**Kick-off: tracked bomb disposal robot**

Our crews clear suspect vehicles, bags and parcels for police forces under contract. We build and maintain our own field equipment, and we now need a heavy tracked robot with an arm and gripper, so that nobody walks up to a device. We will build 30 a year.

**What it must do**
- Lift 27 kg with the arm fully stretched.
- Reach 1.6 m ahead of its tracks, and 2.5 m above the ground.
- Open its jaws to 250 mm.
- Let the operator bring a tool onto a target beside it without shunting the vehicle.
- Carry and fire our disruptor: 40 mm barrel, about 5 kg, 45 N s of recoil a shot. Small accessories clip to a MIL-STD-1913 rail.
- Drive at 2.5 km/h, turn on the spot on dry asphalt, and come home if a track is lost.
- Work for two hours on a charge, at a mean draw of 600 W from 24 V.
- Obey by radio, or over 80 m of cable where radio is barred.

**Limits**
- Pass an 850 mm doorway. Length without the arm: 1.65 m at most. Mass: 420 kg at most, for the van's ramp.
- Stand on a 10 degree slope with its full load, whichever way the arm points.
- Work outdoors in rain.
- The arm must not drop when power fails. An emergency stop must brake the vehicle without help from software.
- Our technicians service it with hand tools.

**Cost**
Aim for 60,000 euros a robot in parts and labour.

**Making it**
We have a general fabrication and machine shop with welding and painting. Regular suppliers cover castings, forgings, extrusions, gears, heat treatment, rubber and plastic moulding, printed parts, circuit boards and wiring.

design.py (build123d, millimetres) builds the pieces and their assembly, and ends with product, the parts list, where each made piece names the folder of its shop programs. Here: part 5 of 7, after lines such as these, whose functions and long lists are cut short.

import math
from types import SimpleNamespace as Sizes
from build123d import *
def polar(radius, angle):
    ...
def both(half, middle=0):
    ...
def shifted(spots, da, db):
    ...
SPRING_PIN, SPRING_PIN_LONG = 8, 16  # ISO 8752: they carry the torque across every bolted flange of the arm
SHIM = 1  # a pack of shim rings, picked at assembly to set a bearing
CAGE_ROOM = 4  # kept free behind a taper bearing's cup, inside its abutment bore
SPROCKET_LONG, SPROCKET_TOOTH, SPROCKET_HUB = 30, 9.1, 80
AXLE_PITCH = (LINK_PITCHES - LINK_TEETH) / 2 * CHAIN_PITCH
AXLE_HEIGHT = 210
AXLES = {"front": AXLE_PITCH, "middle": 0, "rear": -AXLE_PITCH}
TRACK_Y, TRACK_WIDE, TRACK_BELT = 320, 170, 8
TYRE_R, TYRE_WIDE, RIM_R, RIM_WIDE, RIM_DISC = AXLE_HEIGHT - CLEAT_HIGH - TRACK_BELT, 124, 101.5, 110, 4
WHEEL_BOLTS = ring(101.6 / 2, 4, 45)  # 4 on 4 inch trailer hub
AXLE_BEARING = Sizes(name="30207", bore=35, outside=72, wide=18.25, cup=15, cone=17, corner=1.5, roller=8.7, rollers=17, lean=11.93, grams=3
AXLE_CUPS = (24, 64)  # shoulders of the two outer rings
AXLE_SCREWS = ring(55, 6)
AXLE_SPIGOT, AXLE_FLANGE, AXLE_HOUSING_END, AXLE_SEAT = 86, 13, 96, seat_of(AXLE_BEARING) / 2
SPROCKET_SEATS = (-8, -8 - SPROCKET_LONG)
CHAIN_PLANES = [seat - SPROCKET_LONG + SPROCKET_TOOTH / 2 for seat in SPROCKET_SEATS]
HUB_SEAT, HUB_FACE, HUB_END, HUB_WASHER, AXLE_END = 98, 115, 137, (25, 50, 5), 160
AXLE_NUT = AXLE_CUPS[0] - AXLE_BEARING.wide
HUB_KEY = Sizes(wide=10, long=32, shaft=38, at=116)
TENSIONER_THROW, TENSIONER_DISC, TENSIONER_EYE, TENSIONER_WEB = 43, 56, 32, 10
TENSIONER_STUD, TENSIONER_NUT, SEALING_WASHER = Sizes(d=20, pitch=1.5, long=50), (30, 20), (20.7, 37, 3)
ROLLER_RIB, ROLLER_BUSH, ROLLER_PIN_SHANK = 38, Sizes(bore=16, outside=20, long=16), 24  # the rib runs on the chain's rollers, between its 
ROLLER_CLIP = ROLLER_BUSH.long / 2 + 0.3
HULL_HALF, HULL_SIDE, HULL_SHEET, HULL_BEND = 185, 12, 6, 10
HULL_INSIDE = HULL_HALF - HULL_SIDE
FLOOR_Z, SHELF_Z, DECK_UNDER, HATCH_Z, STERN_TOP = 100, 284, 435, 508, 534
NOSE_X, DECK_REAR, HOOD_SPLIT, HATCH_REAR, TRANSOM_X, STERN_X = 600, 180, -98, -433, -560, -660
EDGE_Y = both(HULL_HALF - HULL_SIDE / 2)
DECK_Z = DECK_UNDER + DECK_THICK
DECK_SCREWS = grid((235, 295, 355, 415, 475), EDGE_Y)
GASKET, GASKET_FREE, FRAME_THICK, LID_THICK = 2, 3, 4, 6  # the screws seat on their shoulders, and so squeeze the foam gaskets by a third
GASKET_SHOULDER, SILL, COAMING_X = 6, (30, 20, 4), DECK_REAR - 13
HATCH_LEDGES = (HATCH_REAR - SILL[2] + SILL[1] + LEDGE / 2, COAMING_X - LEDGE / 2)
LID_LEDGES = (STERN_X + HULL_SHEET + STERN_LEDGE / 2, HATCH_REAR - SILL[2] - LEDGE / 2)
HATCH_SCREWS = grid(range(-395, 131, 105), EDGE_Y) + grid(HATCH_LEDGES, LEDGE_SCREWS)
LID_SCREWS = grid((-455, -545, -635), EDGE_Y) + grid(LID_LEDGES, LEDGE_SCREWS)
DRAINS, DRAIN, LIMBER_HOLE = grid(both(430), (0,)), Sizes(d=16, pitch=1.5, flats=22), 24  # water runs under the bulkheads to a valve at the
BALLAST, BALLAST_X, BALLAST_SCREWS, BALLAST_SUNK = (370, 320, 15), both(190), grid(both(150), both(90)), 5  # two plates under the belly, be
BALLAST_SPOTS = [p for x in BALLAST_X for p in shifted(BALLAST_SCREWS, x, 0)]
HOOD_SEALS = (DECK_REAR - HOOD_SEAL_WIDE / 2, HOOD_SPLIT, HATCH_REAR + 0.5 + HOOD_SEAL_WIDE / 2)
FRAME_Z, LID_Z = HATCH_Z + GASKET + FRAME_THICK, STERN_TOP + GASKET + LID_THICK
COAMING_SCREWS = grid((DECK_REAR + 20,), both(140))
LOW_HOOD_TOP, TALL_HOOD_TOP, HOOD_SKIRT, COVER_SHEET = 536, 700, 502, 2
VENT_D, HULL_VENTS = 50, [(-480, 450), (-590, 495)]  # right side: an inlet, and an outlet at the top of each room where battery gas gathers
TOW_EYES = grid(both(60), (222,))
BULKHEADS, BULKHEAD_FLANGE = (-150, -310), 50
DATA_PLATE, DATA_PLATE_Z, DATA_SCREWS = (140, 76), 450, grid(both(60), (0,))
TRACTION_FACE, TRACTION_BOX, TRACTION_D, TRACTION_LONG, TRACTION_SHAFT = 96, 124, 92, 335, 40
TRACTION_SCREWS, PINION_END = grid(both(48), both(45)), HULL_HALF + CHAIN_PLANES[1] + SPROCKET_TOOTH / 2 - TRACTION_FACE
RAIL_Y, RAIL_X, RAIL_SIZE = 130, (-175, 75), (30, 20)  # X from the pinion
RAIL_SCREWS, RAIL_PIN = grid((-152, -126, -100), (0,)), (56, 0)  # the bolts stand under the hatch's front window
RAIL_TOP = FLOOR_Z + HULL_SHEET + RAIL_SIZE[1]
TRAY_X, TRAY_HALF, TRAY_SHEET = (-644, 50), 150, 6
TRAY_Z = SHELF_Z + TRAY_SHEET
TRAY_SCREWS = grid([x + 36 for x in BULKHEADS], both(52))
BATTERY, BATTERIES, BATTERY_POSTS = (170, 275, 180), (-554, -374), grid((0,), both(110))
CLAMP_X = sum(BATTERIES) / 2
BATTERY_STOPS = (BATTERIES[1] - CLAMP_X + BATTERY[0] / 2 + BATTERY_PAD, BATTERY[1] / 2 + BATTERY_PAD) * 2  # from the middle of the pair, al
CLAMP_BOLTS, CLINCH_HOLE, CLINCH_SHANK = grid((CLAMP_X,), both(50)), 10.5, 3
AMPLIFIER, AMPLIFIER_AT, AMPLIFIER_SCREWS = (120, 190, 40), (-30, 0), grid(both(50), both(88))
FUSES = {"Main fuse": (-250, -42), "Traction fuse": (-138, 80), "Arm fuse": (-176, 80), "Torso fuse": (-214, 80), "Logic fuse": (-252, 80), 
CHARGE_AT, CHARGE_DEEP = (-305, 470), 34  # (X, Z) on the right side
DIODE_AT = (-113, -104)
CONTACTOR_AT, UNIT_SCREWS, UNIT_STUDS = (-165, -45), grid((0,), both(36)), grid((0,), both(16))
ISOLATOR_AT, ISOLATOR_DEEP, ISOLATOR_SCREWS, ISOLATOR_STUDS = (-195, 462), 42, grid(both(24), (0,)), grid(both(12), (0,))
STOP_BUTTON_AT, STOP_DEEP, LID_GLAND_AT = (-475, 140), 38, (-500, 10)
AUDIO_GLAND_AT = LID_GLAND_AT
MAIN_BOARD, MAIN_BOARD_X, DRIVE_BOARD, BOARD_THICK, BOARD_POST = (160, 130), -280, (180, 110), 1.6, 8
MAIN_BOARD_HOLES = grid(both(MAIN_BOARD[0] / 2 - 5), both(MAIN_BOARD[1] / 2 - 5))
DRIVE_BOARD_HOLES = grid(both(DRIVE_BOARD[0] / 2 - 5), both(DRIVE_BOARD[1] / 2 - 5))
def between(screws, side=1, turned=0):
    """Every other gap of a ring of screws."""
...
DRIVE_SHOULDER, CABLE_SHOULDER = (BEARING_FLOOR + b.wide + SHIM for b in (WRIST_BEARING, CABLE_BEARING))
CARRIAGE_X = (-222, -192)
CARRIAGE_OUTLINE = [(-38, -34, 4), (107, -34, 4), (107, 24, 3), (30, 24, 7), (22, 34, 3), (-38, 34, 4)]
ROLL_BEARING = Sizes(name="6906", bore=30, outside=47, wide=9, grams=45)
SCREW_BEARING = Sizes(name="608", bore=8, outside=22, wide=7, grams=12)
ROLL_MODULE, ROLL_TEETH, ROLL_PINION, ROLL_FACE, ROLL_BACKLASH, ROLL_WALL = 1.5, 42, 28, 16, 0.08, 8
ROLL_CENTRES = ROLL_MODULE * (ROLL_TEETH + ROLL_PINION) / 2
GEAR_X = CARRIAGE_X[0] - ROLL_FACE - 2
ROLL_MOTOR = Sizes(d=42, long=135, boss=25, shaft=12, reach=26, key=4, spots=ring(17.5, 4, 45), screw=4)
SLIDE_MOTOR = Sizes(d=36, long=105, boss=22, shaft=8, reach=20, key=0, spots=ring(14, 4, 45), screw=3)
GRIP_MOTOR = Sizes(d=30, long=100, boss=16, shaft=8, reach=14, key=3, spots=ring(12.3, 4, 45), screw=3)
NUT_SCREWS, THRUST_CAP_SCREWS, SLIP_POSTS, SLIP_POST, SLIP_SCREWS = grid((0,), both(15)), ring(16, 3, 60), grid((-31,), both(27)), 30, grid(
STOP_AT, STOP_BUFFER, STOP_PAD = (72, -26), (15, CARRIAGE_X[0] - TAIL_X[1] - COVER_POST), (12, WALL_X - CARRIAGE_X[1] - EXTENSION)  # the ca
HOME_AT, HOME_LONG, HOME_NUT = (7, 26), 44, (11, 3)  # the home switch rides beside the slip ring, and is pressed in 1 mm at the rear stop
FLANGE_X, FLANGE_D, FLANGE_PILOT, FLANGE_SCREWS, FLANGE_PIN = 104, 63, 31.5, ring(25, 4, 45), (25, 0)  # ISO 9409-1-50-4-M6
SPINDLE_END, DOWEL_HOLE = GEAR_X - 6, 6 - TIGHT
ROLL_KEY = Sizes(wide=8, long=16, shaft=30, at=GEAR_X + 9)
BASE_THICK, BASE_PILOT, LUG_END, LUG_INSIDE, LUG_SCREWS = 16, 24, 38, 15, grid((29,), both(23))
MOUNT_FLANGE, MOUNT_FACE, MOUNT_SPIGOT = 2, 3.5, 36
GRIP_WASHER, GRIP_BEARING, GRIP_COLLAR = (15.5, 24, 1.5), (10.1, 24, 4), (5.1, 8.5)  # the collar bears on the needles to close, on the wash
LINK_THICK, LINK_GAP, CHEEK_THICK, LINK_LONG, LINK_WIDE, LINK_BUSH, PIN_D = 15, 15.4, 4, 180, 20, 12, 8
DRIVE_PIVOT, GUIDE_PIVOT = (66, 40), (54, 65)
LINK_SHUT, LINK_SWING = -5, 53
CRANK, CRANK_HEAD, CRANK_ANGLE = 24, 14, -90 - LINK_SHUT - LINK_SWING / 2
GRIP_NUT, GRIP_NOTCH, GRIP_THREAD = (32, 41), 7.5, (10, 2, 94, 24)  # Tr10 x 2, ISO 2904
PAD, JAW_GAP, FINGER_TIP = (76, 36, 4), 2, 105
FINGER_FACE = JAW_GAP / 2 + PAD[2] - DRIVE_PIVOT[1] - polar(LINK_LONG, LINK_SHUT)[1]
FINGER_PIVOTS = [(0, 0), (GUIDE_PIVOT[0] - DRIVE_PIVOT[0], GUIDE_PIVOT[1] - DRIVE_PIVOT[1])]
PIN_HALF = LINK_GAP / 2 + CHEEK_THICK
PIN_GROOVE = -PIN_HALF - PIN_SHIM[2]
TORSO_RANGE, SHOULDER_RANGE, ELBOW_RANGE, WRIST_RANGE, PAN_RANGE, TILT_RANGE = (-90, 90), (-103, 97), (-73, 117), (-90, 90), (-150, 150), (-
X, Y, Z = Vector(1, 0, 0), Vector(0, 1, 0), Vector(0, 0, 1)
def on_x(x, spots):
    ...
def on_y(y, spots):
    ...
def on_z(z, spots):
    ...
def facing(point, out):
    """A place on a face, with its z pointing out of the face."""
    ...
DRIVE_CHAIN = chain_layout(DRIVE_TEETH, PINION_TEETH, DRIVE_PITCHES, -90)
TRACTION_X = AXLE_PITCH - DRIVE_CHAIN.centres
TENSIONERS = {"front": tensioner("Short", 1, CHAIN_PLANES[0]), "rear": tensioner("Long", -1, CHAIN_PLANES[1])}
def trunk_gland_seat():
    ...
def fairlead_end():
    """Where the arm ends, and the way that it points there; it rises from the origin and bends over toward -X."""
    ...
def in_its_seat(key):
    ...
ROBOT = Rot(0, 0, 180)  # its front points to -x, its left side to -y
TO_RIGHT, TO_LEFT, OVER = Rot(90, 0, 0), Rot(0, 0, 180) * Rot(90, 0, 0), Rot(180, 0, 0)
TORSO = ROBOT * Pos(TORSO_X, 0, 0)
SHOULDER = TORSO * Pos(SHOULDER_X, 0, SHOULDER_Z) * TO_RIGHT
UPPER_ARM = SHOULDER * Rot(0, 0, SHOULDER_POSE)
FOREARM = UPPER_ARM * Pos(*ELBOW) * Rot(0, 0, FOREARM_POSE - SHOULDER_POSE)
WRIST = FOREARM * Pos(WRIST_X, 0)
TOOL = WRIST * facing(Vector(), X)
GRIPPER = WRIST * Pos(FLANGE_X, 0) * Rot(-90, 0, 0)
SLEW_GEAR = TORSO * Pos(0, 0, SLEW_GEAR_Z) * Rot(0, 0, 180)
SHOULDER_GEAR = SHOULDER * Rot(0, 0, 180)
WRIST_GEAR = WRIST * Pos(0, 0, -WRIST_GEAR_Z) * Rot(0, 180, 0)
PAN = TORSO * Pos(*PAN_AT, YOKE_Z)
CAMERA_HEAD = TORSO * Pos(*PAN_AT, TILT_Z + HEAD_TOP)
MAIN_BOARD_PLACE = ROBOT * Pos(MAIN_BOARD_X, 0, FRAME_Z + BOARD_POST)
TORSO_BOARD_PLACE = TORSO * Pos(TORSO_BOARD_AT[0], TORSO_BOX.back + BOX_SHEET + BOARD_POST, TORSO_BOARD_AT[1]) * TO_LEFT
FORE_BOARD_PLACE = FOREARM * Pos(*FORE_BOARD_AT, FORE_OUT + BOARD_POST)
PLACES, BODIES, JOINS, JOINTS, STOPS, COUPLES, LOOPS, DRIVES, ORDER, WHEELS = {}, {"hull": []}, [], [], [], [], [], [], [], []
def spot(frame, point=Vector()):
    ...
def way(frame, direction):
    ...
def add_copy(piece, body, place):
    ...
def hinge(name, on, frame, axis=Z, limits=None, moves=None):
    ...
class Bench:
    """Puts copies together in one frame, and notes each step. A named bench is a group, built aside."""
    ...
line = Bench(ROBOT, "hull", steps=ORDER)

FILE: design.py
def weld_hull():
    belly = line.put("Belly plate")
    line.put_all("Clinch nut", [Pos(p) * OVER for p in on_z(FLOOR_Z + HULL_SHEET, BALLAST_SPOTS)], travel=10, join=("press", belly))
    rails = line.put_all("Motor rail", [Pos(TRACTION_X, y, RAIL_TOP) for y in both(RAIL_Y)], join=("weld", belly))
    walls = line.put_all("Bulkhead", [Pos(x, 0) for x in BULKHEADS], join=("weld", belly))
    stern = line.put("Stern plate", join=("weld", belly))
    sides = [line.put(f"{side} hull side", Pos(0, y, 0) * TO_RIGHT, Y * y, join=("weld", belly, stern, *walls)) for side, y in zip(("Right", "Left"), EDGE_Y)]  # MIG fillets
    sill = line.put("Hatch sill", Pos(HATCH_REAR - SILL[2], 0, HATCH_Z - SILL[2]), join=("weld", *sides))
    line.put_all("Gasket ledge", [Pos(HATCH_LEDGES[0], 0, HATCH_Z), Pos(LID_LEDGES[1], 0, STERN_TOP)], join=("weld", sill))  # welded from below, and dressed flush on top
    line.put("Stern ledge", Pos(LID_LEDGES[0], 0, STERN_TOP), join=("weld", stern))
    for y, rail in zip(both(RAIL_Y), rails):
        line.pins(on_z(RAIL_TOP + HULL_SHEET, shifted([RAIL_PIN], TRACTION_X, y)), Z, rail)
    line.put_all("Drain valve", [Pos(p) * OVER for p in on_z(FLOOR_Z, DRAINS)], -Z, 20)
    line.put_all("Ballast plate", [Pos(x, 0, FLOOR_Z) for x in BALLAST_X], -Z)
    line.screws("Button", 8, 20, on_z(FLOOR_Z - BALLAST[2] + BALLAST_SUNK, BALLAST_SPOTS), -Z)
    for x, out in ((NOSE_X, X), (TRANSOM_X, -X)):
        line.put_all("Eye bolt", [facing(p, out) * Rot(0, 0, 90) for p in on_x(x, TOW_EYES)], out, 20)
        line.put_all("Eye bolt nut", [facing(p - out * HULL_SHEET, -out) for p in on_x(x, TOW_EYES)], path=[out * -170, Z * 350])
    plate = line.within(facing(Vector(STERN_X, 0, DATA_PLATE_Z), -X))
    plate.put("Data plate")
    plate.screws("Button", 4, 8, on_z(COVER_SHEET, DATA_SCREWS), Z)


def build_axle(frame, body):
    unit = Bench(frame, "hull", f"{body} unit")
    housing = unit.put("Axle housing")
    cones = [unit.taper_bearing(AXLE_BEARING, body, Pos(0, 0, AXLE_CUPS[0]) * OVER, -Z, housing), unit.taper_bearing(AXLE_BEARING, body, Pos(0, 0, AXLE_CUPS[1]), Z, housing)]
    unit.put("Axle seal", Pos(0, 0, AXLE_HOUSING_END - SEAL_WIDE), join=("press", housing))
    unit.put("Stub axle", travel=180, body=body, join=("press", *cones))
    unit.put("Axle lock nut", Pos(0, 0, AXLE_NUT) * OVER, -Z, 90, body=body)
    unit.put("Hub key", in_its_seat(HUB_KEY), Y, body=body)
    line.at(frame).put_group(unit, travel=90)
    line.at(frame).screws("Cap", 8, 25, on_z(AXLE_FLANGE, AXLE_SCREWS), Z)


def fit_tensioner(name, sign, t):
    """Between the wheels, a key in its stud turns the crank until the chain is snug; the nut there, at 200 N m, clamps it to the hull's side."""
    unit = Bench(ROBOT * Location(Plane(on_y(sign * HULL_INSIDE, [t.stud])[0], x_dir=Z * t.way, z_dir=Y * -sign)), "hull", name)
    crank = unit.put("Chain tensioner")
    pin = unit.put(t.pin, Pos(TENSIONER_THROW, 0), join=("weld", crank))  # a plug weld, dressed flush
    unit.put("Tensioner stud, thread lock", Pos(0, 0, TENSIONER_WEB - TENSIONER_STUD.long) * OVER, -Z)
    idler = Bench(unit.frame * Pos(TENSIONER_THROW, 0, t.roller), "hull", f"{name} roller")
    idler.put("Roller bush", Pos(0, 0, -ROLLER_BUSH.long / 2), join=("press", idler.put("Tensioner roller")))
    unit.put_group(idler)
    unit.put("Roller circlip", Pos(TENSIONER_THROW, 0, t.roller + ROLLER_CLIP), join=("snap", pin))
    line.at(unit.frame).put_group(unit, path=[Z * 45, X * t.way * 420])
    outside = line.at(unit.frame * Pos(0, 0, -HULL_SIDE) * OVER)
    outside.put("Sealing washer", travel=30)
    outside.put("Tensioner nut", Pos(0, 0, SEALING_WASHER[2]), travel=30)


def build_drive(side, sign, outward):
    """One side's three axles, their sprockets and its two chain tensioners."""
    frames = {axle: ROBOT * Pos(x, sign * HULL_HALF, AXLE_HEIGHT) * outward * Rot(0, 0, 180 * bool(x)) for axle, x in AXLES.items()}
    carried = {"front": {0: "Axle sprocket", 1: "Drive sprocket"}, "middle": {0: "Axle sprocket", 1: "Axle sprocket"}, "rear": {1: "Axle sprocket"}}
    wheel, sprockets, motor = {axle: f"{side} {axle} wheel" for axle in AXLES}, {axle: {} for axle in AXLES}, f"{side} traction shaft"
    for axle, frame in frames.items():
        build_axle(frame, wheel[axle])
        hinge(wheel[axle], "hull", frame, Z * sign)
        from_above = [Vector(way(frame.inverse() * ROBOT, move)) * move.length for move in (Y * -sign * 90, Z * 170 - X * AXLES[axle] / 3.5, Z * 260)]
        for plane, piece in carried[axle].items():
            pair = Bench(frame, wheel[axle], f"{side} {axle} sprocket {plane + 1}")
            sprockets[axle][plane] = pair.put(piece, Pos(0, 0, CHAIN_PLANES[plane]))
            pair.put("Locking assembly", Pos(0, 0, SPROCKET_SEATS[plane]), -Z, join=("press", sprockets[axle][plane], f"Stub axle-{len(PLACES['Stub axle'])}"))
            line.at(frame).put_group(pair, path=from_above)
    for chain, t in TENSIONERS.items():
        fit_tensioner(f"{side} {chain} tensioner", sign, t)
    return Sizes(side=side, sign=sign, outward=outward, frames=frames, wheel=wheel, sprockets=sprockets, motor=motor)


def power_drive(d):
    unit = Bench(ROBOT * Pos(TRACTION_X, d.sign * TRACTION_FACE, AXLE_HEIGHT) * d.outward, "hull", f"{d.side} motor unit")
    rearward, clocked = 90 - 90 * d.sign, d.sign * (DRIVE_CHAIN.gap - 90)
    unit.put(f"{d.side.title()} motor bracket")
    motor = unit.put_unit("Traction gear motor", "Traction motor shaft", d.motor, Rot(0, 0, rearward), -Z, turned=clocked - rearward)
    unit.screws("Cap", 8, 20, on_z(HULL_SHEET, TRACTION_SCREWS), Z)
    pinion = unit.put("Motor sprocket", Pos(0, 0, PINION_END - SPROCKET_TOOTH / 2) * Rot(0, 0, clocked), body=d.motor)
    unit.put("Pinion washer", Pos(0, 0, PINION_END), body=d.motor)
    unit.screws("Cap", 8, 20, [Z * (PINION_END + 3)], Z, d.motor)
    line.put_group(unit, path=[Z * 10, Y * -d.sign * 4, Z * 410])
    slots = on_z(RAIL_TOP + HULL_SHEET, shifted(RAIL_SCREWS, TRACTION_X, d.sign * RAIL_Y))
    line.put_all("Bracket bolt", [Pos(p) for p in slots], travel=30)
    hinge(d.motor, "hull", unit.frame, Z * d.sign)
    for piece, x, plane, heading, follows, drive, pair in (
            ("Drive chain", AXLE_PITCH, 1, TO_LEFT, d.motor, d.wheel["front"], [pinion, d.sprockets["front"][1]]),
            ("Axle chain", 0, 0, TO_RIGHT, d.wheel["middle"], d.wheel["front"], [d.sprockets["middle"][0], d.sprockets["front"][0]]),
            ("Axle chain", 0, 1, TO_LEFT, d.wheel["rear"], d.wheel["middle"], [d.sprockets["rear"][1], d.sprockets["middle"][1]])):
        chain = line.put(piece, Pos(x, d.sign * (HULL_HALF + CHAIN_PLANES[plane]), AXLE_HEIGHT) * heading, in_place="opened")
        COUPLES.append({"follows": follows, "drive": drive, "between": pair, "belt": chain})
    DRIVES.append({"joint": d.wheel["front"], "by": motor, "rated": 260, "peak": 390, "speed": 240, "brake": True})  # at 66 and 100 A


def fit_wheels(d):
    for axle, frame in d.frames.items():
        shaft = line.at(frame, d.wheel[axle])
        shaft.put("Wheel hub")
        shaft.put("Hub washer", Pos(0, 0, HUB_END))
        shaft.put("Hub nut", Pos(0, 0, HUB_END + HUB_WASHER[2]))
        shaft.put_unit("Wheel rim", "Tyre", d.wheel[axle], Pos(0, 0, TRACK_Y - HULL_HALF), Z, 140)
        shaft.put_all("Wheel bolt", [Pos(p) for p in on_z(HUB_FACE + RIM_DISC, WHEEL_BOLTS)])
    band = Bench(ROBOT * Pos(0, d.sign * TRACK_Y, AXLE_HEIGHT) * d.outward, "hull", f"{d.side} track")
    cord = band.put("Track cord")
    track = band.put("Track", join=("overmould", cord), in_place="poured")
    line.put_group(band, in_place="wound")  # the band is worked round the flat tyres; inflating them pulls it tight
    WHEELS.extend([wheel, track] for wheel in d.wheel.values())


def fit_worm(bench, s, joint, housing):
    """The worm is screwed in along the wheel's teeth; then its bearings, caps and motor follow."""
    body, axis = f"{joint} worm", bench.within(facing(Y * s.centres, X))
    size, short, long = s.cap_screw
    screw = axis.put(f"{s.name} worm", Rot(0, 0, 180), -Z, 2 * s.half_long, body=body, lead=s.lead, at=spot(axis.frame))
    for out, turn in ((-Z, OVER), (Z, Location())):
        JOINS.append([axis.taper_bearing(s.worm_bearing, body, turn * Pos(0, 0, s.worm_end) * OVER, out, housing), screw, "press"])
    axis.shim(s.worm_bearing.abutment, s.worm_bearing.outside, OVER * Pos(0, 0, s.worm_end), -Z)
    axis.put(f"{s.name} end cap", OVER * Pos(0, 0, s.half_long), -Z)
    axis.screws("Cap", size, short, on_z(-s.half_long - CAP_THICK, s.cap_spots), -Z)
    axis.put(f"{s.name} motor cap", Pos(0, 0, s.half_long))
    motor = axis.put_unit(f"{joint.title()} gear motor", f"{joint.title()} motor shaft", body, Pos(0, 0, s.half_long + CAP_THICK) * OVER, Z)
    axis.screws("Cap", size, long, on_z(s.half_long + CAP_THICK + MOTOR_FLANGE, s.cap_spots), Z)
    hinge(body, bench.body, axis.frame)
    return screw, motor


def worm_drive(joint, s, sense, screw, wheel, motor, rated, speed):
    """The mesh passes 44% of the motor's lasting torque while it runs, and 34% of its starting torque from rest."""
    COUPLES.append({"follows": f"{joint} worm", "drive": joint, "ratio": sense * s.teeth, "between": [screw, wheel]})
    DRIVES.append({"joint": joint, "by": motor, "rated": rated, "peak": round(1.2 * rated), "speed": speed, "brake": joint in ("shoulder", "elbow", "wrist")})

def build_gearbox(s, joint, frame, case, output, sense, rated, speed):
    box, shaft = Bench(frame, case, f"{joint} gearbox"), Bench(frame, output, f"{joint} wheel on its shaft")
    spindle = shaft.put(f"{s.name} output shaft")
    wheel = shaft.put(f"{s.name} worm wheel", travel=80)
    shaft.pins(on_z(SPRING_PIN_LONG / 2 - s.web, between(s.wheel_bolts)), Z, wheel, spindle)
    shaft.screws("Cap", *s.wheel_screw, on_z(s.web, s.wheel_bolts), Z)
    housing = box.put(f"{s.name} housing")
    box.put_group(shaft, travel=100)
    for side, turn in (("right", Location()), ("left", OVER)):
        lid = Bench(frame * turn, case, f"{joint} {side} cover")
        cover = lid.put(f"{s.name} bearing cover")
        lid.put(f"{s.name} O-ring", Pos(0, 0, O_RING_Z), -Z, 30)
        lid.shim(s.bearing.abutment, s.bearing.outside, Pos(0, 0, s.shoulder + s.bearing.wide), -Z)
        JOINS.append([lid.taper_bearing(s.bearing, output, Pos(0, 0, s.shoulder + s.bearing.wide) * OVER, -Z, cover), spindle, "press"])
        lid.put(f"{s.name} seal", Pos(0, 0, s.shoulder + s.bearing.wide + CAGE_ROOM), join=("press", cover))
        box.within(turn).put_group(lid)
        box.within(turn).screws("Button", 5, 12, on_z(COVER_TOP, s.cover_spots), Z)
    screw, motor = fit_worm(box, s, joint, housing)
    worm_drive(joint, s, sense, screw, wheel, motor, rated, speed)
    fit_reader(box.within((OVER if joint == "torso" else Location()) * Pos(s.scale, 0, COVER_TOP)))
    return box


def fit_reader(bench):
    bench.put("Encoder reader", travel=10)
    bench.screws("Button", 3, 10, on_z(READER[2] - READER_SUNK, READER_SCREWS), Z)


def fit_trunnions(s, frame, shaft):
    face = ARM_INSIDE + ARM_PLATE + TRUNNION_FLANGE
    for plate, turn in (("Upper arm right plate-1", Location()), ("Upper arm left plate-1", OVER)):
        side = line.at(frame * turn, "upper arm")
        pivot = side.put(f"{s.name} trunnion", join=("glue", shaft))
        side.pins(on_z(face, between(s.trunnion_spots)), Z, pivot, plate)
        side.screws("Button", 8, 16, on_z(face, s.trunnion_spots), Z)


def fit_power_parts():
    shelf = Bench(ROBOT * Pos(0, 0, SHELF_Z), "hull", "power tray")
    tray = shelf.put("Power tray")
    sides = [Pos(CLAMP_X, 0, TRAY_SHEET) * Rot(0, 0, 90 * k) * Pos(out, 0) for k, out in enumerate(BATTERY_STOPS)]
    for place, stop in zip(sides, shelf.put_all("Battery stop", sides, join=("weld", tray))):
        shelf.put("Battery pad", place, join=("glue", stop))
    shelf.put_all("Clinch nut", [Pos(p) for p in on_z(0, CLAMP_BOLTS)], -Z, 10, join=("press", tray))
    line.put_group(shelf, path=[Z * 45, X * 245, Z * 300])
    line.screws("Button", 6, 12, on_z(TRAY_Z, TRAY_SCREWS), Z)
    units = {"Contactor": CONTACTOR_AT, "Return diode": DIODE_AT, **FUSES}
    for piece, at, holes in (("Traction amplifier", AMPLIFIER_AT, AMPLIFIER_SCREWS), *[(unit, at, UNIT_SCREWS) for unit, at in units.items()]):
        line.put(piece, Pos(*at, TRAY_Z))
        line.screws("Button", 5, 8 if 0 < at[0] - BULKHEADS[0] < BULKHEAD_FLANGE else 10, on_z(TRAY_Z + 4, shifted(holes, *at)), Z)  # shorter over the bulkhead
    wall = line.within(Pos(ISOLATOR_AT[0], -HULL_INSIDE, ISOLATOR_AT[1]) * TO_RIGHT)
    wall.put("Battery isolator", out=-Z, travel=40)
    wall.screws("Button", 5, 20, on_z(HULL_SIDE, ISOLATOR_SCREWS), Z)
    wall = line.within(Pos(CHARGE_AT[0], -HULL_HALF, CHARGE_AT[1]) * TO_RIGHT)
    wall.put("Charge socket")
    wall.put("Panel nut", Pos(0, 0, -HULL_SIDE) * OVER, -Z, 30)
    for at in HULL_VENTS:
        line.vent(at, -HULL_HALF, HULL_SIDE, path=[Z * -120, X * (BATTERIES[0] - at[0]), Y * 200])
    line.put("Battery", Pos(BATTERIES[1], 0, TRAY_Z), path=[X * -BATTERY[0], Z * 260])  # both go in through the battery lid's opening
    line.put("Battery", Pos(BATTERIES[0], 0, TRAY_Z), path=[Z * 30, X * 8, Z * 230])
    line.put_all("Bolt sleeve", [Pos(p) for p in on_z(SHELF_Z + CLINCH_SHANK, CLAMP_BOLTS)], travel=260)
    line.put("Battery clamp", Pos(CLAMP_X, 0, TRAY_Z + BATTERY[2]), path=[Z * 20, X * -30, Z * 80])
    line.screws("Cap", 8, 200, on_z(TRAY_Z + BATTERY[2] + TRAY_SHEET, CLAMP_BOLTS), Z)


def build_torso():
    deck = Bench(TORSO, "hull", "deck")
    deck.put("Deck", Pos(-TORSO_X, 0, DECK_Z))
    deck.put_group(build_gearbox(MEDIUM, "torso", SLEW_GEAR, "hull", "torso", 1, 250, 10), -Z)
    deck.pins([Vector(-x, -y, DECK_UNDER + SPRING_PIN_LONG / 2) for x, y in JOINT_PINS], Z, "Deck-1", "Joint housing-1")
    deck.screws("Button", 8, 20, [Vector(-x, -y, DECK_Z - 7) for x, y in JOINT_MOUNTS], Z)
    scale = Bench(SLEW_GEAR * OVER, "torso", "slew scale")
    hub = scale.put("Slew scale hub", join=("glue", "Joint output shaft-1"))
    scale.put("Small encoder ring", Pos(0, 0, ARM_INSIDE - SCALE_THICK), -Z, 30, join=("glue", hub))
    deck.put_group(scale, -Z)
    deck.tie_mount("trunk under the torso", "Joint housing-1", (-JOINT_TONGUE[1][0], 0, SLEW_GEAR_Z - 28), -X, Z)
    line.put_group(deck, travel=200)  # deck, coaming, axle housings, worm caps, the wrist's gear case and the neck covers are bedded in flange sealant, which is not drawn
    line.screws("Cap", 6, 25, on_z(DECK_Z - 3, DECK_SCREWS), Z)
    coaming = Bench(ROBOT, "hull", "coaming")
    coaming.put("Gasket ledge", Pos(HATCH_LEDGES[1], 0, HATCH_Z), join=("weld", coaming.put("Coaming")))
    line.put_group(coaming)
    line.screws("Button", 5, 12, on_z(DECK_Z + BOX_SHEET, COAMING_SCREWS), Z)
    line.put("Hatch gasket", Pos(0, 0, HATCH_Z))
    hatch = Bench(ROBOT, "hull", "hatch frame")
    frame = hatch.put("Hatch frame", Pos(0, 0, FRAME_Z))
    hatch.put_all("Hood seal", [Pos(x, 0, FRAME_Z) for x in HOOD_SEALS], join=("glue", frame))
    for name, y in (("trunk under the hatch", 0), ("torso motor lead", -100), ("torso reader lead", 40)):
        hatch.tie_mount(name, frame, (-85, y, FRAME_Z - FRAME_THICK), -Z, X)
    line.put_group(hatch)
    line.put_all("Hatch screw", [Pos(p) for p in on_z(HATCH_Z, HATCH_SCREWS)], travel=20)
    line.board("Main board", MAIN_BOARD_PLACE, MAIN_BOARD_HOLES)
    base, torso = line.at(TORSO), line.at(TORSO, "torso")
    base.put("Slew pilot", Pos(0, 0, DECK_UNDER))
    base.put_unit("Slewing inner ring", "Slewing outer ring", "torso", Pos(0, 0, DECK_Z), Z)
    base.screws("Cap", 10, 30, on_z(DECK_Z + SLEW_HIGH / 2, SLEW_INNER_SCREWS), Z)
    torso.put("Turntable", Pos(0, 0, TABLE_Z))
    torso.at(SLEW_GEAR).put("Slew shaft", travel=110, join=("glue", "Joint output shaft-1"))  # it centres the turntable, which is screwed down after it
    torso.screws("Cap", 10, 30, on_z(TABLE_Z - 10.5, SLEW_OUTER_SCREWS), Z)
    torso.pins(on_z(TABLE_Z + TRUNNION_FLANGE, TABLE_PINS), Z, "Slew shaft-1", "Turntable-1")
    torso.screws("Button", 8, 20, on_z(TABLE_Z + TRUNNION_FLANGE, MEDIUM.trunnion_spots), Z)
    torso.put("Slew gland", Pos(0, 0, TABLE_Z + TRUNNION_FLANGE), travel=20)
    shroud = Bench(TORSO, "torso", "turret shroud")
    shroud.put("Turret shroud", Pos(0, 0, SHROUD_TOP))
    shroud.put("Box bracket", out=Y)
    shroud.screws("Cap", 6, 20, on_y(TABLE_HALF + COVER_SHEET + HULL_SHEET, SHROUD_BOLTS), Y)
    shroud.put_all("Mount nut", [facing(p, -Y) for p in on_y(TABLE_HALF, SHROUD_BOLTS)], path=[Y * -30, Z * -100])
    torso.put_group(shroud, travel=120)
    torso.screws("Cap", 6, 20, on_y(TABLE_HALF + COVER_SHEET + HULL_SHEET, SHROUD_SCREWS), Y)
    torso.screws("Button", 6, 10, on_y(-TABLE_HALF - COVER_SHEET, SHROUD_SCREWS), -Y)
    gearbox = build_gearbox(LARGE, "shoulder", SHOULDER_GEAR, "torso", "upper arm", 1, 1100, 6)
    gearbox.at(TORSO).put("Shoulder foot", Pos(0, 0, TABLE_Z), -Z)
    gearbox.at(TORSO).screws("Cap", 12, 30, [Vector(SHOULDER_X - x, y, TABLE_Z + 12.5) for x, y in LEG_SCREWS], -Z)
    torso.put_group(gearbox, travel=120)
    torso.screws("Cap", 10, 40, on_z(TABLE_Z + FOOT_THICK, FOOT_SCREWS), Z)
    camera = Bench(DRIVE_CAMERA, "torso", "drive camera")
    camera.put("Camera plate", Pos(0, 0, -BOX_SHEET))
    camera.put("Camera")
    camera.screws("Button", 4, 10, on_z(-BOX_SHEET, CAMERA_SCREWS), -Z)
    torso.put_group(camera, X)
    torso.at(DRIVE_CAMERA).screws("Button", 5, 10, on_z(0, CAMERA_PLATE_SCREWS), Z)
    hinge("torso", "hull", TORSO * Pos(0, 0, DECK_Z), limits=TORSO_RANGE)


def build_upper_arm():
    arm = Bench(UPPER_ARM, "upper arm", "upper arm")
    left = arm.put("Upper arm left plate", Pos(0, 0, -ARM_INSIDE - ARM_PLATE))
    webs = [arm.put(f"Upper arm {web} web", join=("weld", left)) for web in ("front", "rear")]  # TIG fillets
    right = arm.put("Upper arm right plate", Pos(0, 0, ARM_INSIDE), join=("weld", *webs))
    for piece, centre in (("Large encoder ring", (0, 0)), ("Small encoder ring", ELBOW)):
        arm.put(piece, Pos(*centre, ARM_INSIDE - SCALE_THICK), -Z, 20, join=("glue", right))
    arm.put("Arm grommet", Pos(*ARM_PORTS[0], ARM_INSIDE), Z, 20, join=("snap", right))
    arm.put("Arm grommet", Pos(*ARM_PORTS[1], -ARM_INSIDE - ARM_PLATE), -Z, 20, join=("snap", left))
    for plate, z in zip((left, right), both(ARM_INSIDE + ARM_PLATE / 2)):
        arm.put("Bumper", facing(Vector(*ARM_BUMPER, z), -Y), -Y, 20, join=("glue", plate))
    arm.trunk_clip("shoulder", ARM_INSIDE + ARM_PLATE, Z)
    arm.trunk_clip("elbow", ARM_INSIDE + ARM_PLATE, -Z)
    line.at(UPPER_ARM).put_group(arm, X, 220)
    fit_trunnions(LARGE, SHOULDER_GEAR, "Shoulder output shaft-1")
    hinge("shoulder", "torso", SHOULDER, limits=SHOULDER_RANGE, moves="upper arm")


def build_wrist():
    """The slide is built as a cartridge, and the tube goes over it."""
    wrist, slide = Bench(TOOL, "wrist", "wrist"), Bench(TOOL, "carriage", "carriage")
    rear, front = CARRIAGE_X
    guide = wrist.put("Spindle guide")
    wrist.put("Spindle bush", Pos(0, 0, GUIDE_X[0]), -Z, join=("press", guide))
    wrist.put("Spindle bush", Pos(0, 0, GUIDE_X[1] - GUIDE_BUSH[2]), join=("press", guide))
    wall = wrist.put("Wrist motor wall", Pos(0, 0, WALL_X), -Z)
    wrist.screws("Cap", 5, 12, on_z(WALL_X + 5, WALL_SCREWS), -Z)
    pad = wrist.put("Stop pad", Pos(*STOP_AT, WALL_X) * OVER, -Z, 10, join=("glue", wall))
    wrist.tie_mount("spindle guide", guide, (GUIDE_ROOF - 4, GUIDE_GROOVES[1][1], 0), Y, X)
    wrist.tie_mount("motor wall", wall, (WALL_NOTCH, 28.5, WALL_X + 7), -X, Z)
    pusher = wrist.put_unit("Extension gear motor", "Extension motor shaft", "lead screw", Pos(*SCREW_AT, GUIDE_X[0]) * OVER, Z, turned=180)
    wrist.screws("Button", 3, 10, on_z(WALL_X + 3, shifted(SLIDE_MOTOR.spots, *SCREW_AT)), -Z)
    wrist.put("Screw coupling", Pos(*SCREW_AT), -Z, body="lead screw")
    nose = Bench(TOOL, "wrist", "wrist nose")
    plate = nose.put("Wrist nose plate", Pos(0, 0, TUBE_X[1]))
    nose.put("Spindle wiper", Pos(0, 0, TUBE_X[1] + 0.5), join=("press", plate))
    nose.at(GRIP_CAMERA).put("Camera")
    nose.at(GRIP_CAMERA).screws("Button", 4, 16, on_z(-NOSE_THICK, CAMERA_SCREWS), -Z)
    wrist.put_group(nose)
    wrist.screws("Button", 5, 12, on_z(TUBE_X[1] + NOSE_THICK - 3, GUIDE_SCREWS), Z)
    spindle = wrist.put("Roll spindle", travel=400, body="spindle")
    carriage = slide.put("Carriage")
    for z, out in ((rear, -Z), (front - ROLL_BEARING.wide, Z)):
        JOINS.append([slide.ball_bearing(ROLL_BEARING, "spindle", Pos(0, 0, z), out, carriage), spindle, "press"])
    slide.put("Rod bush", Pos(*ROD_AT, front - ROD_BUSH[1]), join=("press", carriage))
    roller = slide.put_unit("Roll gear motor", "Roll motor shaft", "roll pinion", Pos(ROLL_CENTRES, 0, rear + ROLL_WALL) * OVER, Z, turned=180)
    slide.screws("Cap", 4, 10, on_z(rear + 4, shifted(ROLL_MOTOR.spots, ROLL_CENTRES, 0)), -Z)
    pinion = slide.put("Roll pinion", Pos(ROLL_CENTRES, 0, GEAR_X), -Z, body="roll pinion", join=("glue", roller[1]))  # keyed, with retaining compound
    nut = slide.put("Lead screw nut", Pos(*SCREW_AT, rear), -Z)
    slide.screws("Button", 4, 12, on_z(rear - 5, shifted(NUT_SCREWS, *SCREW_AT)), -Z)
    slide.tie_mount("carriage", carriage, (45, CARRIAGE_OUTLINE[2][1], rear + 7), Y, Z)
    wrist.put_group(slide, -Z, 220)
    wrist.put("Roll key", in_its_seat(ROLL_KEY), Y, body="spindle")
    gear = wrist.put("Roll gear", Pos(0, 0, GEAR_X), -Z, body="spindle")
    wrist.put("Shaft circlip", Pos(0, 0, GEAR_X - 1.5), -Z, 15, body="spindle", join=("snap", spindle))
    coupling = wrist.put("Slip ring coupling", Pos(0, 0, SPINDLE_END), -Z, 15, body="spindle", join=("press", spindle))  # squeezed by a fifth
    wrist.put_all("Slip ring standoff", [facing(p, -Z) for p in on_z(rear, SLIP_POSTS)], -Z, body="carriage")
    carrier = Bench(TOOL, "carriage", "slip ring plate")
    carrier.put("Slip ring plate", Pos(0, 0, SLIP_X))
    carrier.put("Home switch", Pos(*HOME_AT, TAIL_X[1]))
    for z, out in ((SLIP_X, -Z), (SLIP_X + BOX_SHEET, Z)):
        carrier.put("Home switch nut", facing(Vector(*HOME_AT, z), out), out, 40)
    wrist.put_group(carrier, -Z)
    wrist.screws("Button", 3, 10, on_z(SLIP_X, SLIP_POSTS), -Z, "carriage")
    stator, rotor = add_copy("Slip ring stator", "carriage", TOOL * Pos(0, 0, SLIP_X)), add_copy("Slip ring rotor", "spindle", TOOL * Pos(0, 0, SLIP_X - 18))
    wrist.step([stator, rotor], -Z, 40)
    JOINS.append([rotor, coupling, "press"])
    wrist.screws("Button", 3, 6, on_z(SLIP_X - 2, SLIP_SCREWS), -Z, "carriage")
    screw = wrist.put("Lead screw", Pos(*SCREW_AT), -Z, 260, body="lead screw")
    wrist.put_all("Set screw", [Pos(*SCREW_AT) * facing(Vector(0, COUPLING_D / 2, z), Y) for z in COUPLING_SCREWS], Y, 10, "lead screw")
    wrist.put("Guide rod", Pos(*ROD_AT), -Z, 260)
    tube = wrist.put("Wrist tube", out=-Z, travel=420)
    wrist.at(WRIST).put_all("Bumper", [facing(p, -Y) for p in on_y(TUBE_Y[0], WRIST_BUMPERS)], -Y, 20, join=("glue", tube))
    wrist.screws("Button", 6, 16, on_x(TUBE_Y[0], GUIDE_FEET), -X)
    end = Bench(TOOL, "wrist", "wrist tail")
    tail = end.put("Wrist tail plate")
    end.put("Cover standoff", Pos(*STOP_AT, TAIL_X[1]), travel=15)
    buffer = end.put("Stop buffer", Pos(*STOP_AT, TAIL_X[1] + COVER_POST), travel=15)
    for out in (Y, -Y):
        end.put_all("Tail shim", [facing(p, out) for p in on_y(out.Y * CORE_HALF, TAIL_SCREWS)], out, 10, join=("glue", tail))
    wrist.put_group(end, -Z, 100)
    for out in (Y, -Y):
        wrist.screws("Button", 5, 12, on_y(out.Y * (TUBE_HALF - TAIL_SUNK), TAIL_SCREWS), out)
    for z in (TAIL_X[0] + SCREW_BEARING.wide, TAIL_X[0]):
        wrist.ball_bearing(SCREW_BEARING, "lead screw", Pos(*SCREW_AT, z), -Z, tail)
    for z in (TAIL_X[0], TAIL_X[0] - 4):  # jammed against each other
        wrist.put("Lead screw lock nut", Pos(*SCREW_AT, z) * OVER, -Z, body="lead screw")
    wrist.put("Thrust cap", Pos(*SCREW_AT, TAIL_X[0]) * OVER, -Z)
    wrist.screws("Button", 4, 12, on_z(TAIL_X[0] - 4, shifted(THRUST_CAP_SCREWS, *SCREW_AT)), -Z)
    for turn in (Location(), OVER):
        wrist.at(WRIST * turn).put("Wrist spacer", travel=20)
    STOPS.extend({"joint": "extension", "at": at, "between": [carriage, stop]} for at, stop in ((0, buffer), (EXTENSION, pad)))
    JOINTS.append({"name": "extension", "type": "slide", "on": "wrist", "moves": "carriage", "at": spot(TOOL), "axis": way(TOOL, Z), "range": (0, EXTENSION)})
    hinge("lead screw", "wrist", TOOL * Pos(*SCREW_AT))
    hinge("wrist roll", "carriage", TOOL, moves="spindle")
    hinge("roll pinion", "carriage", TOOL * Pos(ROLL_CENTRES, 0))
    COUPLES.append({"follows": "lead screw", "drive": "extension", "ratio": -360 / SLIDE_LEAD, "between": [screw, nut], "unit": True})
    COUPLES.append({"follows": "roll pinion", "drive": "wrist roll", "ratio": -ROLL_TEETH / ROLL_PINION, "between": [pinion, gear]})
    DRIVES.append({"joint": "extension", "by": pusher, "rated": 600, "peak": 800, "speed": 20})
    DRIVES.append({"joint": "wrist roll", "by": roller, "rated": 45, "peak": 50, "speed": 45, "brake": True})
    return wrist


def build_forearm():
    arm = build_gearbox(MEDIUM, "elbow", FOREARM, "forearm", "upper arm", -1, 520, 8)
    wrist, plates, rings = build_wrist(), {}, {}
    for side, sign, bearing in (("left", -1, WRIST_BEARING), ("right", 1, CABLE_BEARING)):
        out = Z * sign
        plates[side] = arm.put(f"Forearm {side} plate", out=out)
        rings[side] = arm.ball_bearing(bearing, "wrist", facing(Vector(WRIST_X, 0, sign * BEARING_FLOOR), out), out, plates[side])
        arm.pins(on_z(sign * (GEARBOX_HALF + SPRING_PIN_LONG / 2), JOINT_PINS), out, plates[side], "Joint housing-2")
        arm.put("Forearm grommet", facing(Vector(*FORE_PORT, sign * GEARBOX_HALF), out), out, 20, join=("snap", plates[side]))
        arm.screws("Button", 8, 20, on_z(sign * (FORE_OUT - 4.5), JOINT_MOUNTS), out)
        if sign < 0:
            arm.put("Firing unit", Pos(*FIRING_AT, -GEARBOX_HALF), travel=100)
            arm.screws("Button", 5, 20, on_z(-FORE_OUT, shifted(FIRING_SCREWS, *FIRING_AT)), -Z)
            arm.put("Forearm bridge", travel=100)
        arm.screws("Button", 8, 20, on_z(sign * (FORE_OUT - 4.5), BRIDGE_SCREWS), out)
        if sign < 0:
            arm.put_group(wrist, travel=100)
    right, left, gears = arm.at(WRIST, "wrist"), arm.at(WRIST * Rot(0, 180, 0), "wrist"), arm.at(WRIST_GEAR)
    right.put("Wrist bearing retainer", Pos(0, 0, FORE_OUT), body="forearm")
    right.screws("Button", 3, 10, on_z(FORE_OUT + RETAINER_THICK, RETAINER_SCREWS), Z, "forearm")
    left.put("Wrist bearing keeper", body="forearm")
    left.screws("Button", 4, 16, on_z(KEEPER_TOP, KEEPER_SCREWS), Z, "forearm")
    for bench, shoulder in ((right, CABLE_SHOULDER), (left, DRIVE_SHOULDER)):  # picked so that the hub pinches its inner ring as it seats
        bench.shim(WRIST_BEARING.bore, INNER_ABUTMENT, Pos(0, 0, shoulder - SHIM), Z)
    hub = right.put("Wrist cable hub", join=("press", rings["right"]))
    right.screws("Cap", 8, 25, on_z(HUB_SCREW_SEAT, HUB_SCREWS), Z)
    right.put("Wrist encoder ring", Pos(0, 0, HUB_FLANGE), join=("glue", hub))
    reader = arm.at(WRIST_READER)
    reader.put_all("Reader standoff", [Pos(p) for p in on_z(-READER_POST, READER_SCREWS)], travel=20)
    reader.put("Encoder reader", Pos(0, 0, READER[2]) * OVER, travel=10)  # face down, over the scale
    reader.screws("Button", 3, 10, on_z(READER[2], READER_SCREWS), Z)
    pins = left.pins(on_z(CORE_HALF + SPRING_PIN_LONG / 2, HUB_PINS), Z, "Spindle guide-1")
    hub = left.put("Wrist drive hub", join=("press", rings["left"], *pins))
    wheel = gears.put("Wrist worm wheel", body="wrist")
    gears.pins(on_z(SMALL.web, HUB_PINS), Z, wheel, hub, body="wrist")
    gears.screws("Cap", 8, 60, on_z(SMALL.web, HUB_SCREWS), Z, "wrist")
    pins = gears.pins(on_z((SPRING_PIN_LONG - SMALL.cap) / 2, WORM_BLOCK_PINS), Z, plates["left"])
    housing = gears.put("Wrist worm housing", join=("press", *pins))
    gears.screws("Cap", 8, 50, on_z(SMALL.cap / 2 - 13, WORM_BLOCK_SCREWS), Z)
    gears.screws("Cap", 5, 25, on_z(CASE_LUG.high - SMALL.cap / 2, [polar(CASE_LUG.reach, angle) for angle in CASE_LUG.angles]), Z)
    screw, motor = fit_worm(gears, SMALL, "wrist", housing)
    worm_drive("wrist", SMALL, -1, screw, wheel, motor, 180, 12)
    line.at(UPPER_ARM).put_group(arm, -Y, 250)
    fit_trunnions(MEDIUM, FOREARM, "Joint output shaft-2")
    hinge("elbow", "upper arm", FOREARM, limits=ELBOW_RANGE, moves="forearm")
    hinge("wrist", "forearm", WRIST, limits=WRIST_RANGE)
    arm = line.at(FOREARM, "forearm")
    arm.trunk_clip("forearm", FORE_OUT, Z)
    arm.tie_mount("wrist harness", plates["right"], (595, 10, FORE_OUT), Z, X)
    arm.put("Forearm cable seal", join=("glue", plates["right"]))
    arm.board("Drive board", FORE_BOARD_PLACE, DRIVE_BOARD_HOLES, plates["right"])
    side = arm.within(Pos(0, 0, FORE_OUT))
    clamp = side.put("Camera clamp")
    side.screws("Cap", 6, 25, on_z(CLAMP_FOOT, CAMERA_FEET), Z)
    side.put("Arm camera", facing(Vector(0, ARM_CAMERA.y, ARM_CAMERA.out), X), X, join=("clamp", clamp))
    side.screws("Cap", 5, 25, [Vector(CAMERA_PINCH)], Z)


def build_recoil_slide():
    frame = FOREARM * Pos(RECOIL_X, 0, -FORE_OUT) * Rot(0, 180, 0)
    slide, moving = line.at(frame, "forearm"), Bench(frame, "recoil", "cradle")

    def on_rods(x):
        return [facing(p, X) for p in on_x(x, RECOIL_RODS)]

    slide.put("Recoil bracket")
    slide.screws("Cap", 8, 25, on_z(CLAMP_FOOT, ANCHOR_SCREWS), Z)
    slide.put_all("Recoil rod", on_rods(0), X)
    slide.screws("Cap", 8, 25, on_x(0, RECOIL_RODS), -X)
    front = slide.put_all("Recoil buffer", on_rods(ANCHOR_LONG), X, RECOIL_END)
    cradle = moving.put("Disruptor mount")
    for x, out in ((CRADLE_X[0], -X), (CRADLE_X[1] - RECOIL_BUSH[1], X)):
        moving.put_all("Recoil bush", on_rods(x), out, join=("press", cradle))
    slide.put_group(moving, X, RECOIL_END)
    rear = slide.put_all("Recoil buffer", on_rods(RECOIL_END - RECOIL_BUFFER[2]), X)
    slide.put_all("Recoil washer", on_rods(RECOIL_END), X)
    slide.screws("Button", 8, 16, on_x(RECOIL_END + RECOIL_WASHER[2], RECOIL_RODS), X)
    damper = slide.put_unit("Recoil damper rod", "Recoil damper", "recoil", facing(Vector(0, *DAMPER.at), X), X, 320)
    slide.screws("Cap", 8, 25, on_x(0, [DAMPER.at]), -X)
    JOINTS.append({"name": "recoil", "type": "slide", "on": "forearm", "moves": "recoil", "at": spot(frame, (CRADLE_X[0], *DAMPER.at)), "axis": way(frame, X), "range": (0, RECOIL_STROKE), "holds_by": damper})
    STOPS.extend({"joint": "recoil", "at": at, "between": [cradle, buffers[0]]} for at, buffers in ((0, front), (RECOIL_STROKE, rear)))


def build_gripper():
    drive = Bench(TOOL * Pos(0, 0, FLANGE_X), "spindle", "grip motor")
    motor = drive.put_unit("Grip gear motor", "Grip motor shaft", "grip screw", Pos(0, 0, -BASE_PILOT), Z)
    mount = drive.put("Grip motor mount")
    drive.screws("Button", 3, 30, on_z(MOUNT_FACE - 2, GRIP_MOTOR.spots), Z)
    drive.put("Grip thrust washer", Pos(0, 0, MOUNT_FACE))
    screw = drive.put("Grip screw", body="grip screw")
    drive.put("Grip thrust bearing", Pos(0, 0, GRIP_COLLAR[1]), travel=110)
    drive.put("Gripper base", travel=130, join=("press", mount))
    flange, palm = line.at(drive.frame, "spindle"), line.at(GRIPPER, "spindle")
    flange.put("Flange dowel", Pos(*FLANGE_PIN, -8), join=("press", "Roll spindle-1"))
    flange.put_group(drive, travel=170)
    flange.screws("Cap", 6, 25, on_z(BASE_THICK, FLANGE_SCREWS), Z)
    head = Vector(DRIVE_PIVOT) + Vector(polar(CRANK, CRANK_ANGLE + LINK_SHUT))
    nut = palm.put("Grip nut", Pos(head.X, 0), X, body="grip nut")
    palm.put("Palm plate", Pos(0, 0, -PIN_HALF), path=[X * 10, Z * -40])
    sides = []
    for side, turn in (("left", Location()), ("right", OVER)):
        frame, links = GRIPPER * turn, {}
        for kind, pivot in (("drive", DRIVE_PIVOT), ("guide", GUIDE_PIVOT)):
            links[kind] = Bench(frame * Pos(*pivot) * Rot(0, 0, LINK_SHUT), f"{side} {kind} link", f"{side} {kind} link")
            link = links[kind].put(f"{kind.title()} link")
            links[kind].put_all("Link bush", [Pos(x, 0, -LINK_THICK / 2) for x in (0, LINK_LONG)], join=("press", link))
            palm.put_group(links[kind], travel=20)
            hinge(f"{side} {kind} link", "spindle", links[kind].frame)
        knuckle = links["drive"].frame * Pos(LINK_LONG, 0) * Rot(0, 0, -LINK_SHUT)
        hinge(f"{side} finger", f"{side} drive link", knuckle)
        LOOPS.append({"between": [f"{side} guide link", f"{side} finger"], "at": spot(links["guide"].frame, X * LINK_LONG), "axis": way(frame, Z)})
        LOOPS.append({"between": ["grip nut", f"{side} drive link"], "type": "slot", "at": spot(frame, head), "axis": way(frame, Z), "along": way(frame, Y)})
        sides.append((side, frame, knuckle))
    top_plate = palm.put("Palm plate", Pos(0, 0, PIN_HALF) * OVER, path=[X * 40, Z * 130])  # the nut centres both plates, which are screwed down after it
    palm.screws("Cap", 6, 35, on_z(-PIN_HALF, LUG_SCREWS), -Z)
    palm.put_all("Palm nut", [Pos(p) * Rot(0, 0, 30) for p in on_z(PIN_HALF, LUG_SCREWS)], travel=15)
    for side, frame, knuckle in sides:
        finger = Bench(knuckle, f"{side} finger", f"{side} finger")
        jaw = finger.put(f"{side.title()} finger")
        finger.put("Finger pad", facing(Vector(FINGER_TIP - PAD[0] / 2, FINGER_FACE, 0), -Y), -Y, join=("glue", jaw))
        palm.put_group(finger, X, 150)
        for bench, pivots, cheek in ((line.at(frame, "spindle"), (DRIVE_PIVOT, GUIDE_PIVOT), top_plate), (line.at(knuckle, f"{side} finger"), FINGER_PIVOTS, jaw)):
            for pivot in pivots:
                upright = bench.within(Pos(*pivot) * (OVER if side == "right" else Location()))
                pin = upright.put("Link pin", travel=30, join=("press", cheek))
                upright.put("Pin shim", Pos(0, 0, PIN_GROOVE), -Z, 10)
                upright.put("Pin circlip", Pos(0, 0, PIN_GROOVE - 0.85), -Z, 10, join=("snap", pin))
    JOINTS.append({"name": "gripper", "type": "slide", "on": "spindle", "moves": "grip nut", "at": spot(GRIPPER, X * head.X), "axis": way(GRIPPER, X), "range": (0, GRIP_TRAVEL)})
    hinge("grip screw", "spindle", drive.frame)
    COUPLES.append({"follows": "grip screw", "drive": "gripper", "ratio": -360 / GRIP_THREAD[1], "between": [screw, nut]})
    DRIVES.append({"joint": "gripper", "by": motor, "rated": 3700, "peak": 4300, "speed": 1.75})  # 220 N and 25 mm/s at the jaws

def build_camera_head():
    torso, box = line.at(TORSO, "torso"), TORSO_BOX
    weldment = Bench(TORSO, "torso", "torso box")
    pan = weldment.put("Torso box", Pos(0, box.back, 0) * TO_RIGHT)
    floor = weldment.put("Torso box floor", out=-Z, join=("weld", pan))
    weldment.lid_nuts(box, pan, floor)
    weldment.at(TORSO_BOARD_PLACE).put_all("Board spacer", [Pos(p) for p in on_z(-BOARD_POST, DRIVE_BOARD_HOLES)], Z, 160)
    weldment.at(TORSO_BOARD_PLACE).screws("Button", 3, 6, on_z(-BOARD_POST - BOX_SHEET, DRIVE_BOARD_HOLES), -Z)
    torso.put_group(weldment, Y, 150)
    torso.screws("Button", 6, 10, on_z(box.floor + BOX_SHEET, BOX_BRACKET_SCREWS), Z)
    torso.put("Trunk seal", Pos(*TORSO_FLOOR_PORT, box.floor), Z, 10, join=("snap", floor))
    for piece, port in zip(("Motor lead seal", "Sensor lead seal"), on_y(box.back, TORSO_WALL_PORTS)):
        torso.put(piece, facing(port, Y), Y, 10, join=("snap", pan))
    mouth, out = trunk_gland_seat()
    torso.put("Trunk seal", Location(Plane(mouth - out * BOX_SHEET, x_dir=Y, z_dir=out)), out, 10, join=("snap", pan))
    torso.tie_mount("shoulder motor lead", floor, (-110, 165, box.floor + BOX_SHEET), Z, X)
    torso.board("Drive board", TORSO_BOARD_PLACE, DRIVE_BOARD_HOLES, pan, standoffs=False)
    panner = torso.put_unit("Rotary actuator", "Rotary actuator output", "camera pan", Pos(*PAN_AT, box.roof - BOX_SHEET), -Z, 12)
    torso.screws("Button", 4, 10, on_z(box.roof, shifted(SERVO_SCREWS, *PAN_AT)), Z)
    torso.tie_mount("pan actuator", panner[0], (PAN_AT[0] - 22, PAN_AT[1], box.roof - BOX_SHEET - SERVO_LONG), -Z, X)
    yoke, head = line.at(PAN, "camera pan"), Bench(CAMERA_HEAD, "camera tilt", "camera head")
    fork = Bench(PAN, "camera pan", "camera yoke")
    fork.put("Yoke cheek", out=Y, join=("weld", fork.put("Camera yoke")))
    plate = fork.within(facing(on_y(YOKE_INSIDE + YOKE_SHEET, [YOKE_PLATE_AT])[0], Y))
    plate.put("Yoke plate")
    plate.screws("Button", 4, 8, on_z(COVER_SHEET, YOKE_PLATE_SCREWS), Z)
    yoke.put_group(fork)
    yoke.screws("Button", 4, 12, on_z(YOKE_SHEET, SERVO_HUB_SCREWS), Z)
    yoke.put("Rain collar", travel=20, join=("glue", "Camera yoke-1"))  # keeps what runs over the yoke out of the actuator's bore
    head.put("Camera head side", out=Y, join=("weld", head.put("Camera head")))
    head.put("Head grommet", Pos(*HEAD_PORT, -BOX_SHEET), Z, 10, join=("snap", "Camera head-1"))
    head.put("Cable hook", Pos(HOOK_X, 0), travel=20)
    head.put("Mount nut", Pos(HOOK_X, 0, -BOX_SHEET) * OVER, -Z, 150)
    head.put("Flood lamp")
    head.screws("Button", 5, 10, on_z(-BOX_SHEET, LAMP_SCREWS), -Z)
    head.put("Zoom camera", Pos(0, 0, -BOX_SHEET), -Z, 150)
    head.put("Camera knob")
    tilter = head.put_unit("Rotary actuator", "Rotary actuator output", "camera pan", facing(Vector(0, BOX_SHEET - HEAD_HALF, -HEAD_TOP), -Y), Y, 12)
    head.screws("Button", 4, 10, on_y(-HEAD_HALF, shifted(SERVO_SCREWS, 0, -HEAD_TOP)), -Y)
    head.tie_mount("camera head", tilter[0], (0, BOX_SHEET - HEAD_HALF + SERVO_LONG, -HEAD_TOP - 19), Y, Z)
    yoke.put_group(head, travel=100)
    yoke.screws("Button", 4, 12, on_y(-YOKE_INSIDE - YOKE_SHEET, shifted(SERVO_HUB_SCREWS, 0, TILT_Z - YOKE_Z)), -Y)
    yoke.put("Tilt pivot screw", facing(Vector(0, HEAD_HALF, TILT_Z - YOKE_Z), Y), Y, 30, body="camera tilt")
    yoke.put("Tilt pivot nut", facing(Vector(0, HEAD_HALF - BOX_SHEET, TILT_Z - YOKE_Z), -Y), body="camera tilt", path=[Y * -20, Z * -80, X * -300])
    hinge("camera pan", "torso", PAN, limits=PAN_RANGE)
    hinge("camera tilt", "camera pan", CAMERA_HEAD * Pos(0, 0, -HEAD_TOP), -Y, TILT_RANGE)
    DRIVES.extend({"joint": joint, "by": unit, "rated": 4, "peak": 8, "speed": 60, "brake": True} for joint, unit in (("camera pan", panner), ("camera tilt", tilter)))


def build_reel(wall):
    """The tether pulls itself off against a light drag, and is wound back by the knob; a slip ring passes its pair into the radio box."""
    spindle = wall.put("Reel spindle")
    wall.screws("Button", 4, 8, on_z(-BOX_SHEET, REEL_FOOT_SCREWS), -Z)
    inner, outer = Bench(REEL, "tether reel", "reel drum"), Bench(REEL * Pos(0, 0, DRUM_Z[1]), "tether reel", "reel outer flange")
    drum = inner.put("Reel drum")
    inner.put("Reel bush", Pos(0, 0, REEL_FOOT), -Z, join=("press", drum))
    inner.put("Reel flange", Pos(0, 0, DRUM_Z[0] - BOX_SHEET), -Z)
    inner.screws("Button", 4, 10, on_z(DRUM_Z[0] - BOX_SHEET, REEL_SCREWS), -Z)
    wall.put_group(inner)
    drag = wall.put("Reel drag washer", Pos(0, 0, DRAG_Z))
    wall.put("Reel spring", Pos(0, 0, DRAG_Z + REEL_DRAG[2]))
    wall.put("Shaft circlip", Pos(0, 0, REEL_CLIP), join=("snap", spindle))
    coupling = wall.put("Slip ring coupling", Pos(0, 0, REEL_SPINDLE_END - 9), join=("press", spindle))
    outer.put("Reel outer flange")
    outer.put("Reel knob", Pos(*REEL_KNOB, BOX_SHEET))
    outer.screws("Button", 4, 10, on_z(0, [REEL_KNOB]), -Z)
    case, core = add_copy("Slip ring stator", "tether reel", REEL_RING), add_copy("Slip ring rotor", "hull", REEL_RING * Pos(0, 0, -18))
    outer.step([case, core], -Z, 40)
    outer.screws("Button", 3, 6, on_z(-2, SLIP_SCREWS), -Z)
    JOINS.append([core, coupling, "press"])
    wall.put_group(outer)
    wall.screws("Button", 4, 10, on_z(DRUM_Z[1] + BOX_SHEET, REEL_SCREWS), Z, "tether reel")
    wall.put("Wound tether", Pos(0, 0, DRUM_Z[0]), body="tether reel", in_place="wound")
    hinge("tether reel", "hull", REEL)
    JOINTS[-1]["holds_by"] = [drag, drum]


def build_deck_equipment():
    lid = Bench(ROBOT, "hull", "battery lid")
    lid.put("Battery lid", Pos(0, 0, LID_Z))
    lid.put("Stop button", Pos(*STOP_BUTTON_AT, LID_Z))
    lid.put("Panel nut", Pos(*STOP_BUTTON_AT, LID_Z - LID_THICK) * OVER, -Z)
    lid.put("Cable gland", Pos(*LID_GLAND_AT, LID_Z))
    lid.put("Gland nut", Pos(*LID_GLAND_AT, LID_Z - LID_THICK) * OVER, -Z)
    lid.rubber_mounts(on_z(LID_Z, RADIO_FEET), LID_THICK)
    line.put("Lid gasket", Pos(0, 0, STERN_TOP))
    line.put_group(lid)
    line.put_all("Lid screw", [Pos(p) for p in on_z(STERN_TOP, LID_SCREWS)], travel=20)
    radio, box = Bench(ROBOT, "hull", "radio boxes"), RADIO_BOX
    rear, front = box.outline[0][0], box.outline[1][0]
    pan = radio.put("Radio box", Pos(0, box.back, 0) * TO_RIGHT)
    wall = radio.put("Radio box rear wall", out=-X, join=("weld", pan))
    annex = radio.put("Audio box", Pos(0, AUDIO_BOX.back, 0) * TO_RIGHT, X, join=("weld", pan))
    radio.put("Fairlead stay", Pos(*FAIRLEAD_AT, box.floor), -Z, join=("weld", pan))
    radio.lid_nuts(box, pan, pan)
    radio.lid_nuts(AUDIO_BOX, annex, annex)
    radio.put("Radio lead seal", facing(Vector(front - BOX_SHEET, *AUDIO_PORT), X), -X, 15, join=("snap", pan))
    radio.put("Cable gland", Pos(*AUDIO_GLAND_AT, AUDIO_BOX.floor) * OVER, -Z)
    radio.put("Gland nut", Pos(*AUDIO_GLAND_AT, AUDIO_BOX.floor + BOX_SHEET), path=[Z * 15, Y * 200])
    for piece, home, at, holes in (("Radio modem", box, RADIO_AT, RADIO_SCREWS), ("Audio link", AUDIO_BOX, AUDIO_LINK_AT, AUDIO_LINK_SCREWS)):
        radio.put(piece, Pos(at[0], home.back + BOX_SHEET, at[1]) * TO_RIGHT, Y, 240)
        radio.screws("Button", 4, 10, on_y(home.back, shifted(holes, *at)), -Y)
    for piece, place in (("Short antenna", Pos(*SHORT_ANTENNA.at, box.roof)), ("Long antenna", Pos(*LONG_ANTENNA.at, box.roof)), ("Audio antenna", AUDIO_ANTENNA_PLACE)):
        radio.within(place).put(piece, travel=20)
        radio.within(place).put("Antenna nut", Pos(0, 0, -BOX_SHEET) * OVER, -Z, 12)
    foot, (end, heading) = Vector(*FAIRLEAD_AT, box.roof), fairlead_end()
    radio.put("Fairlead arm", Pos(foot), path=[heading * -130, Y * -60])
    radio.screws("Cap", 10, 20, [foot - Z * BOX_SHEET], -Z)
    radio.put("Eye bolt", Location(Plane(foot + end, x_dir=Y.cross(heading), z_dir=heading)), heading, 20)
    build_reel(radio.at(REEL))
    line.put_group(radio, travel=200)
    line.screws("Button", 6, 8, on_z(box.floor + BOX_SHEET, RADIO_FEET), Z)


def build_side_shelf():
    shelf, case = Bench(ROBOT, "hull", "side shelf"), TOOL_CASE
    plate = shelf.put("Side shelf")
    tube = shelf.put("Tool tube", Pos(*TOOL_TUBE_AT, SHELF_TOP), join=("weld", plate))
    shelf.put("Tube plug", Pos(*TOOL_TUBE_AT, SHELF_TOP + TOOL_TUBE_LONG), join=("press", tube))
    shelf.put("Tube band", Pos(*TOOL_TUBE_AT, TUBE_BAND_Z), travel=130, join=("glue", tube))
    shelf.rubber_mounts(on_z(SHELF_TOP, TOOL_CASE_SCREWS), SHELF_SHEET)
    pan = shelf.put("Tool case", Pos(0, case.back, 0) * TO_RIGHT)
    shelf.lid_nuts(case, pan, pan)
    shelf.screws("Button", 6, 8, on_z(case.floor + BOX_SHEET, TOOL_CASE_SCREWS), Z)
    shelf.put("Case handle", Pos(*HANDLE_SCREWS[0], case.roof))
    shelf.screws("Button", 5, 12, on_z(case.roof - BOX_SHEET, HANDLE_SCREWS), -Z)
    lid = Bench(ROBOT * facing(on_y(case.front, [CASE_KNOB_AT])[0], Y), "hull", "tool case lid")
    lid.at(ROBOT).put("Tool case lid", Pos(0, case.front, 0) * TO_RIGHT)
    lid.put("Case knob")
    lid.screws("Button", 4, 10, [Z * -COVER_SHEET], -Z)
    shelf.put_group(lid, Y, 25)
    shelf.lid_screws(case)
    line.put_group(shelf, -Y)
    line.screws("Button", 8, 16, on_y(-HULL_HALF - SHELF_SHEET, SHELF_SCREWS), -Y)
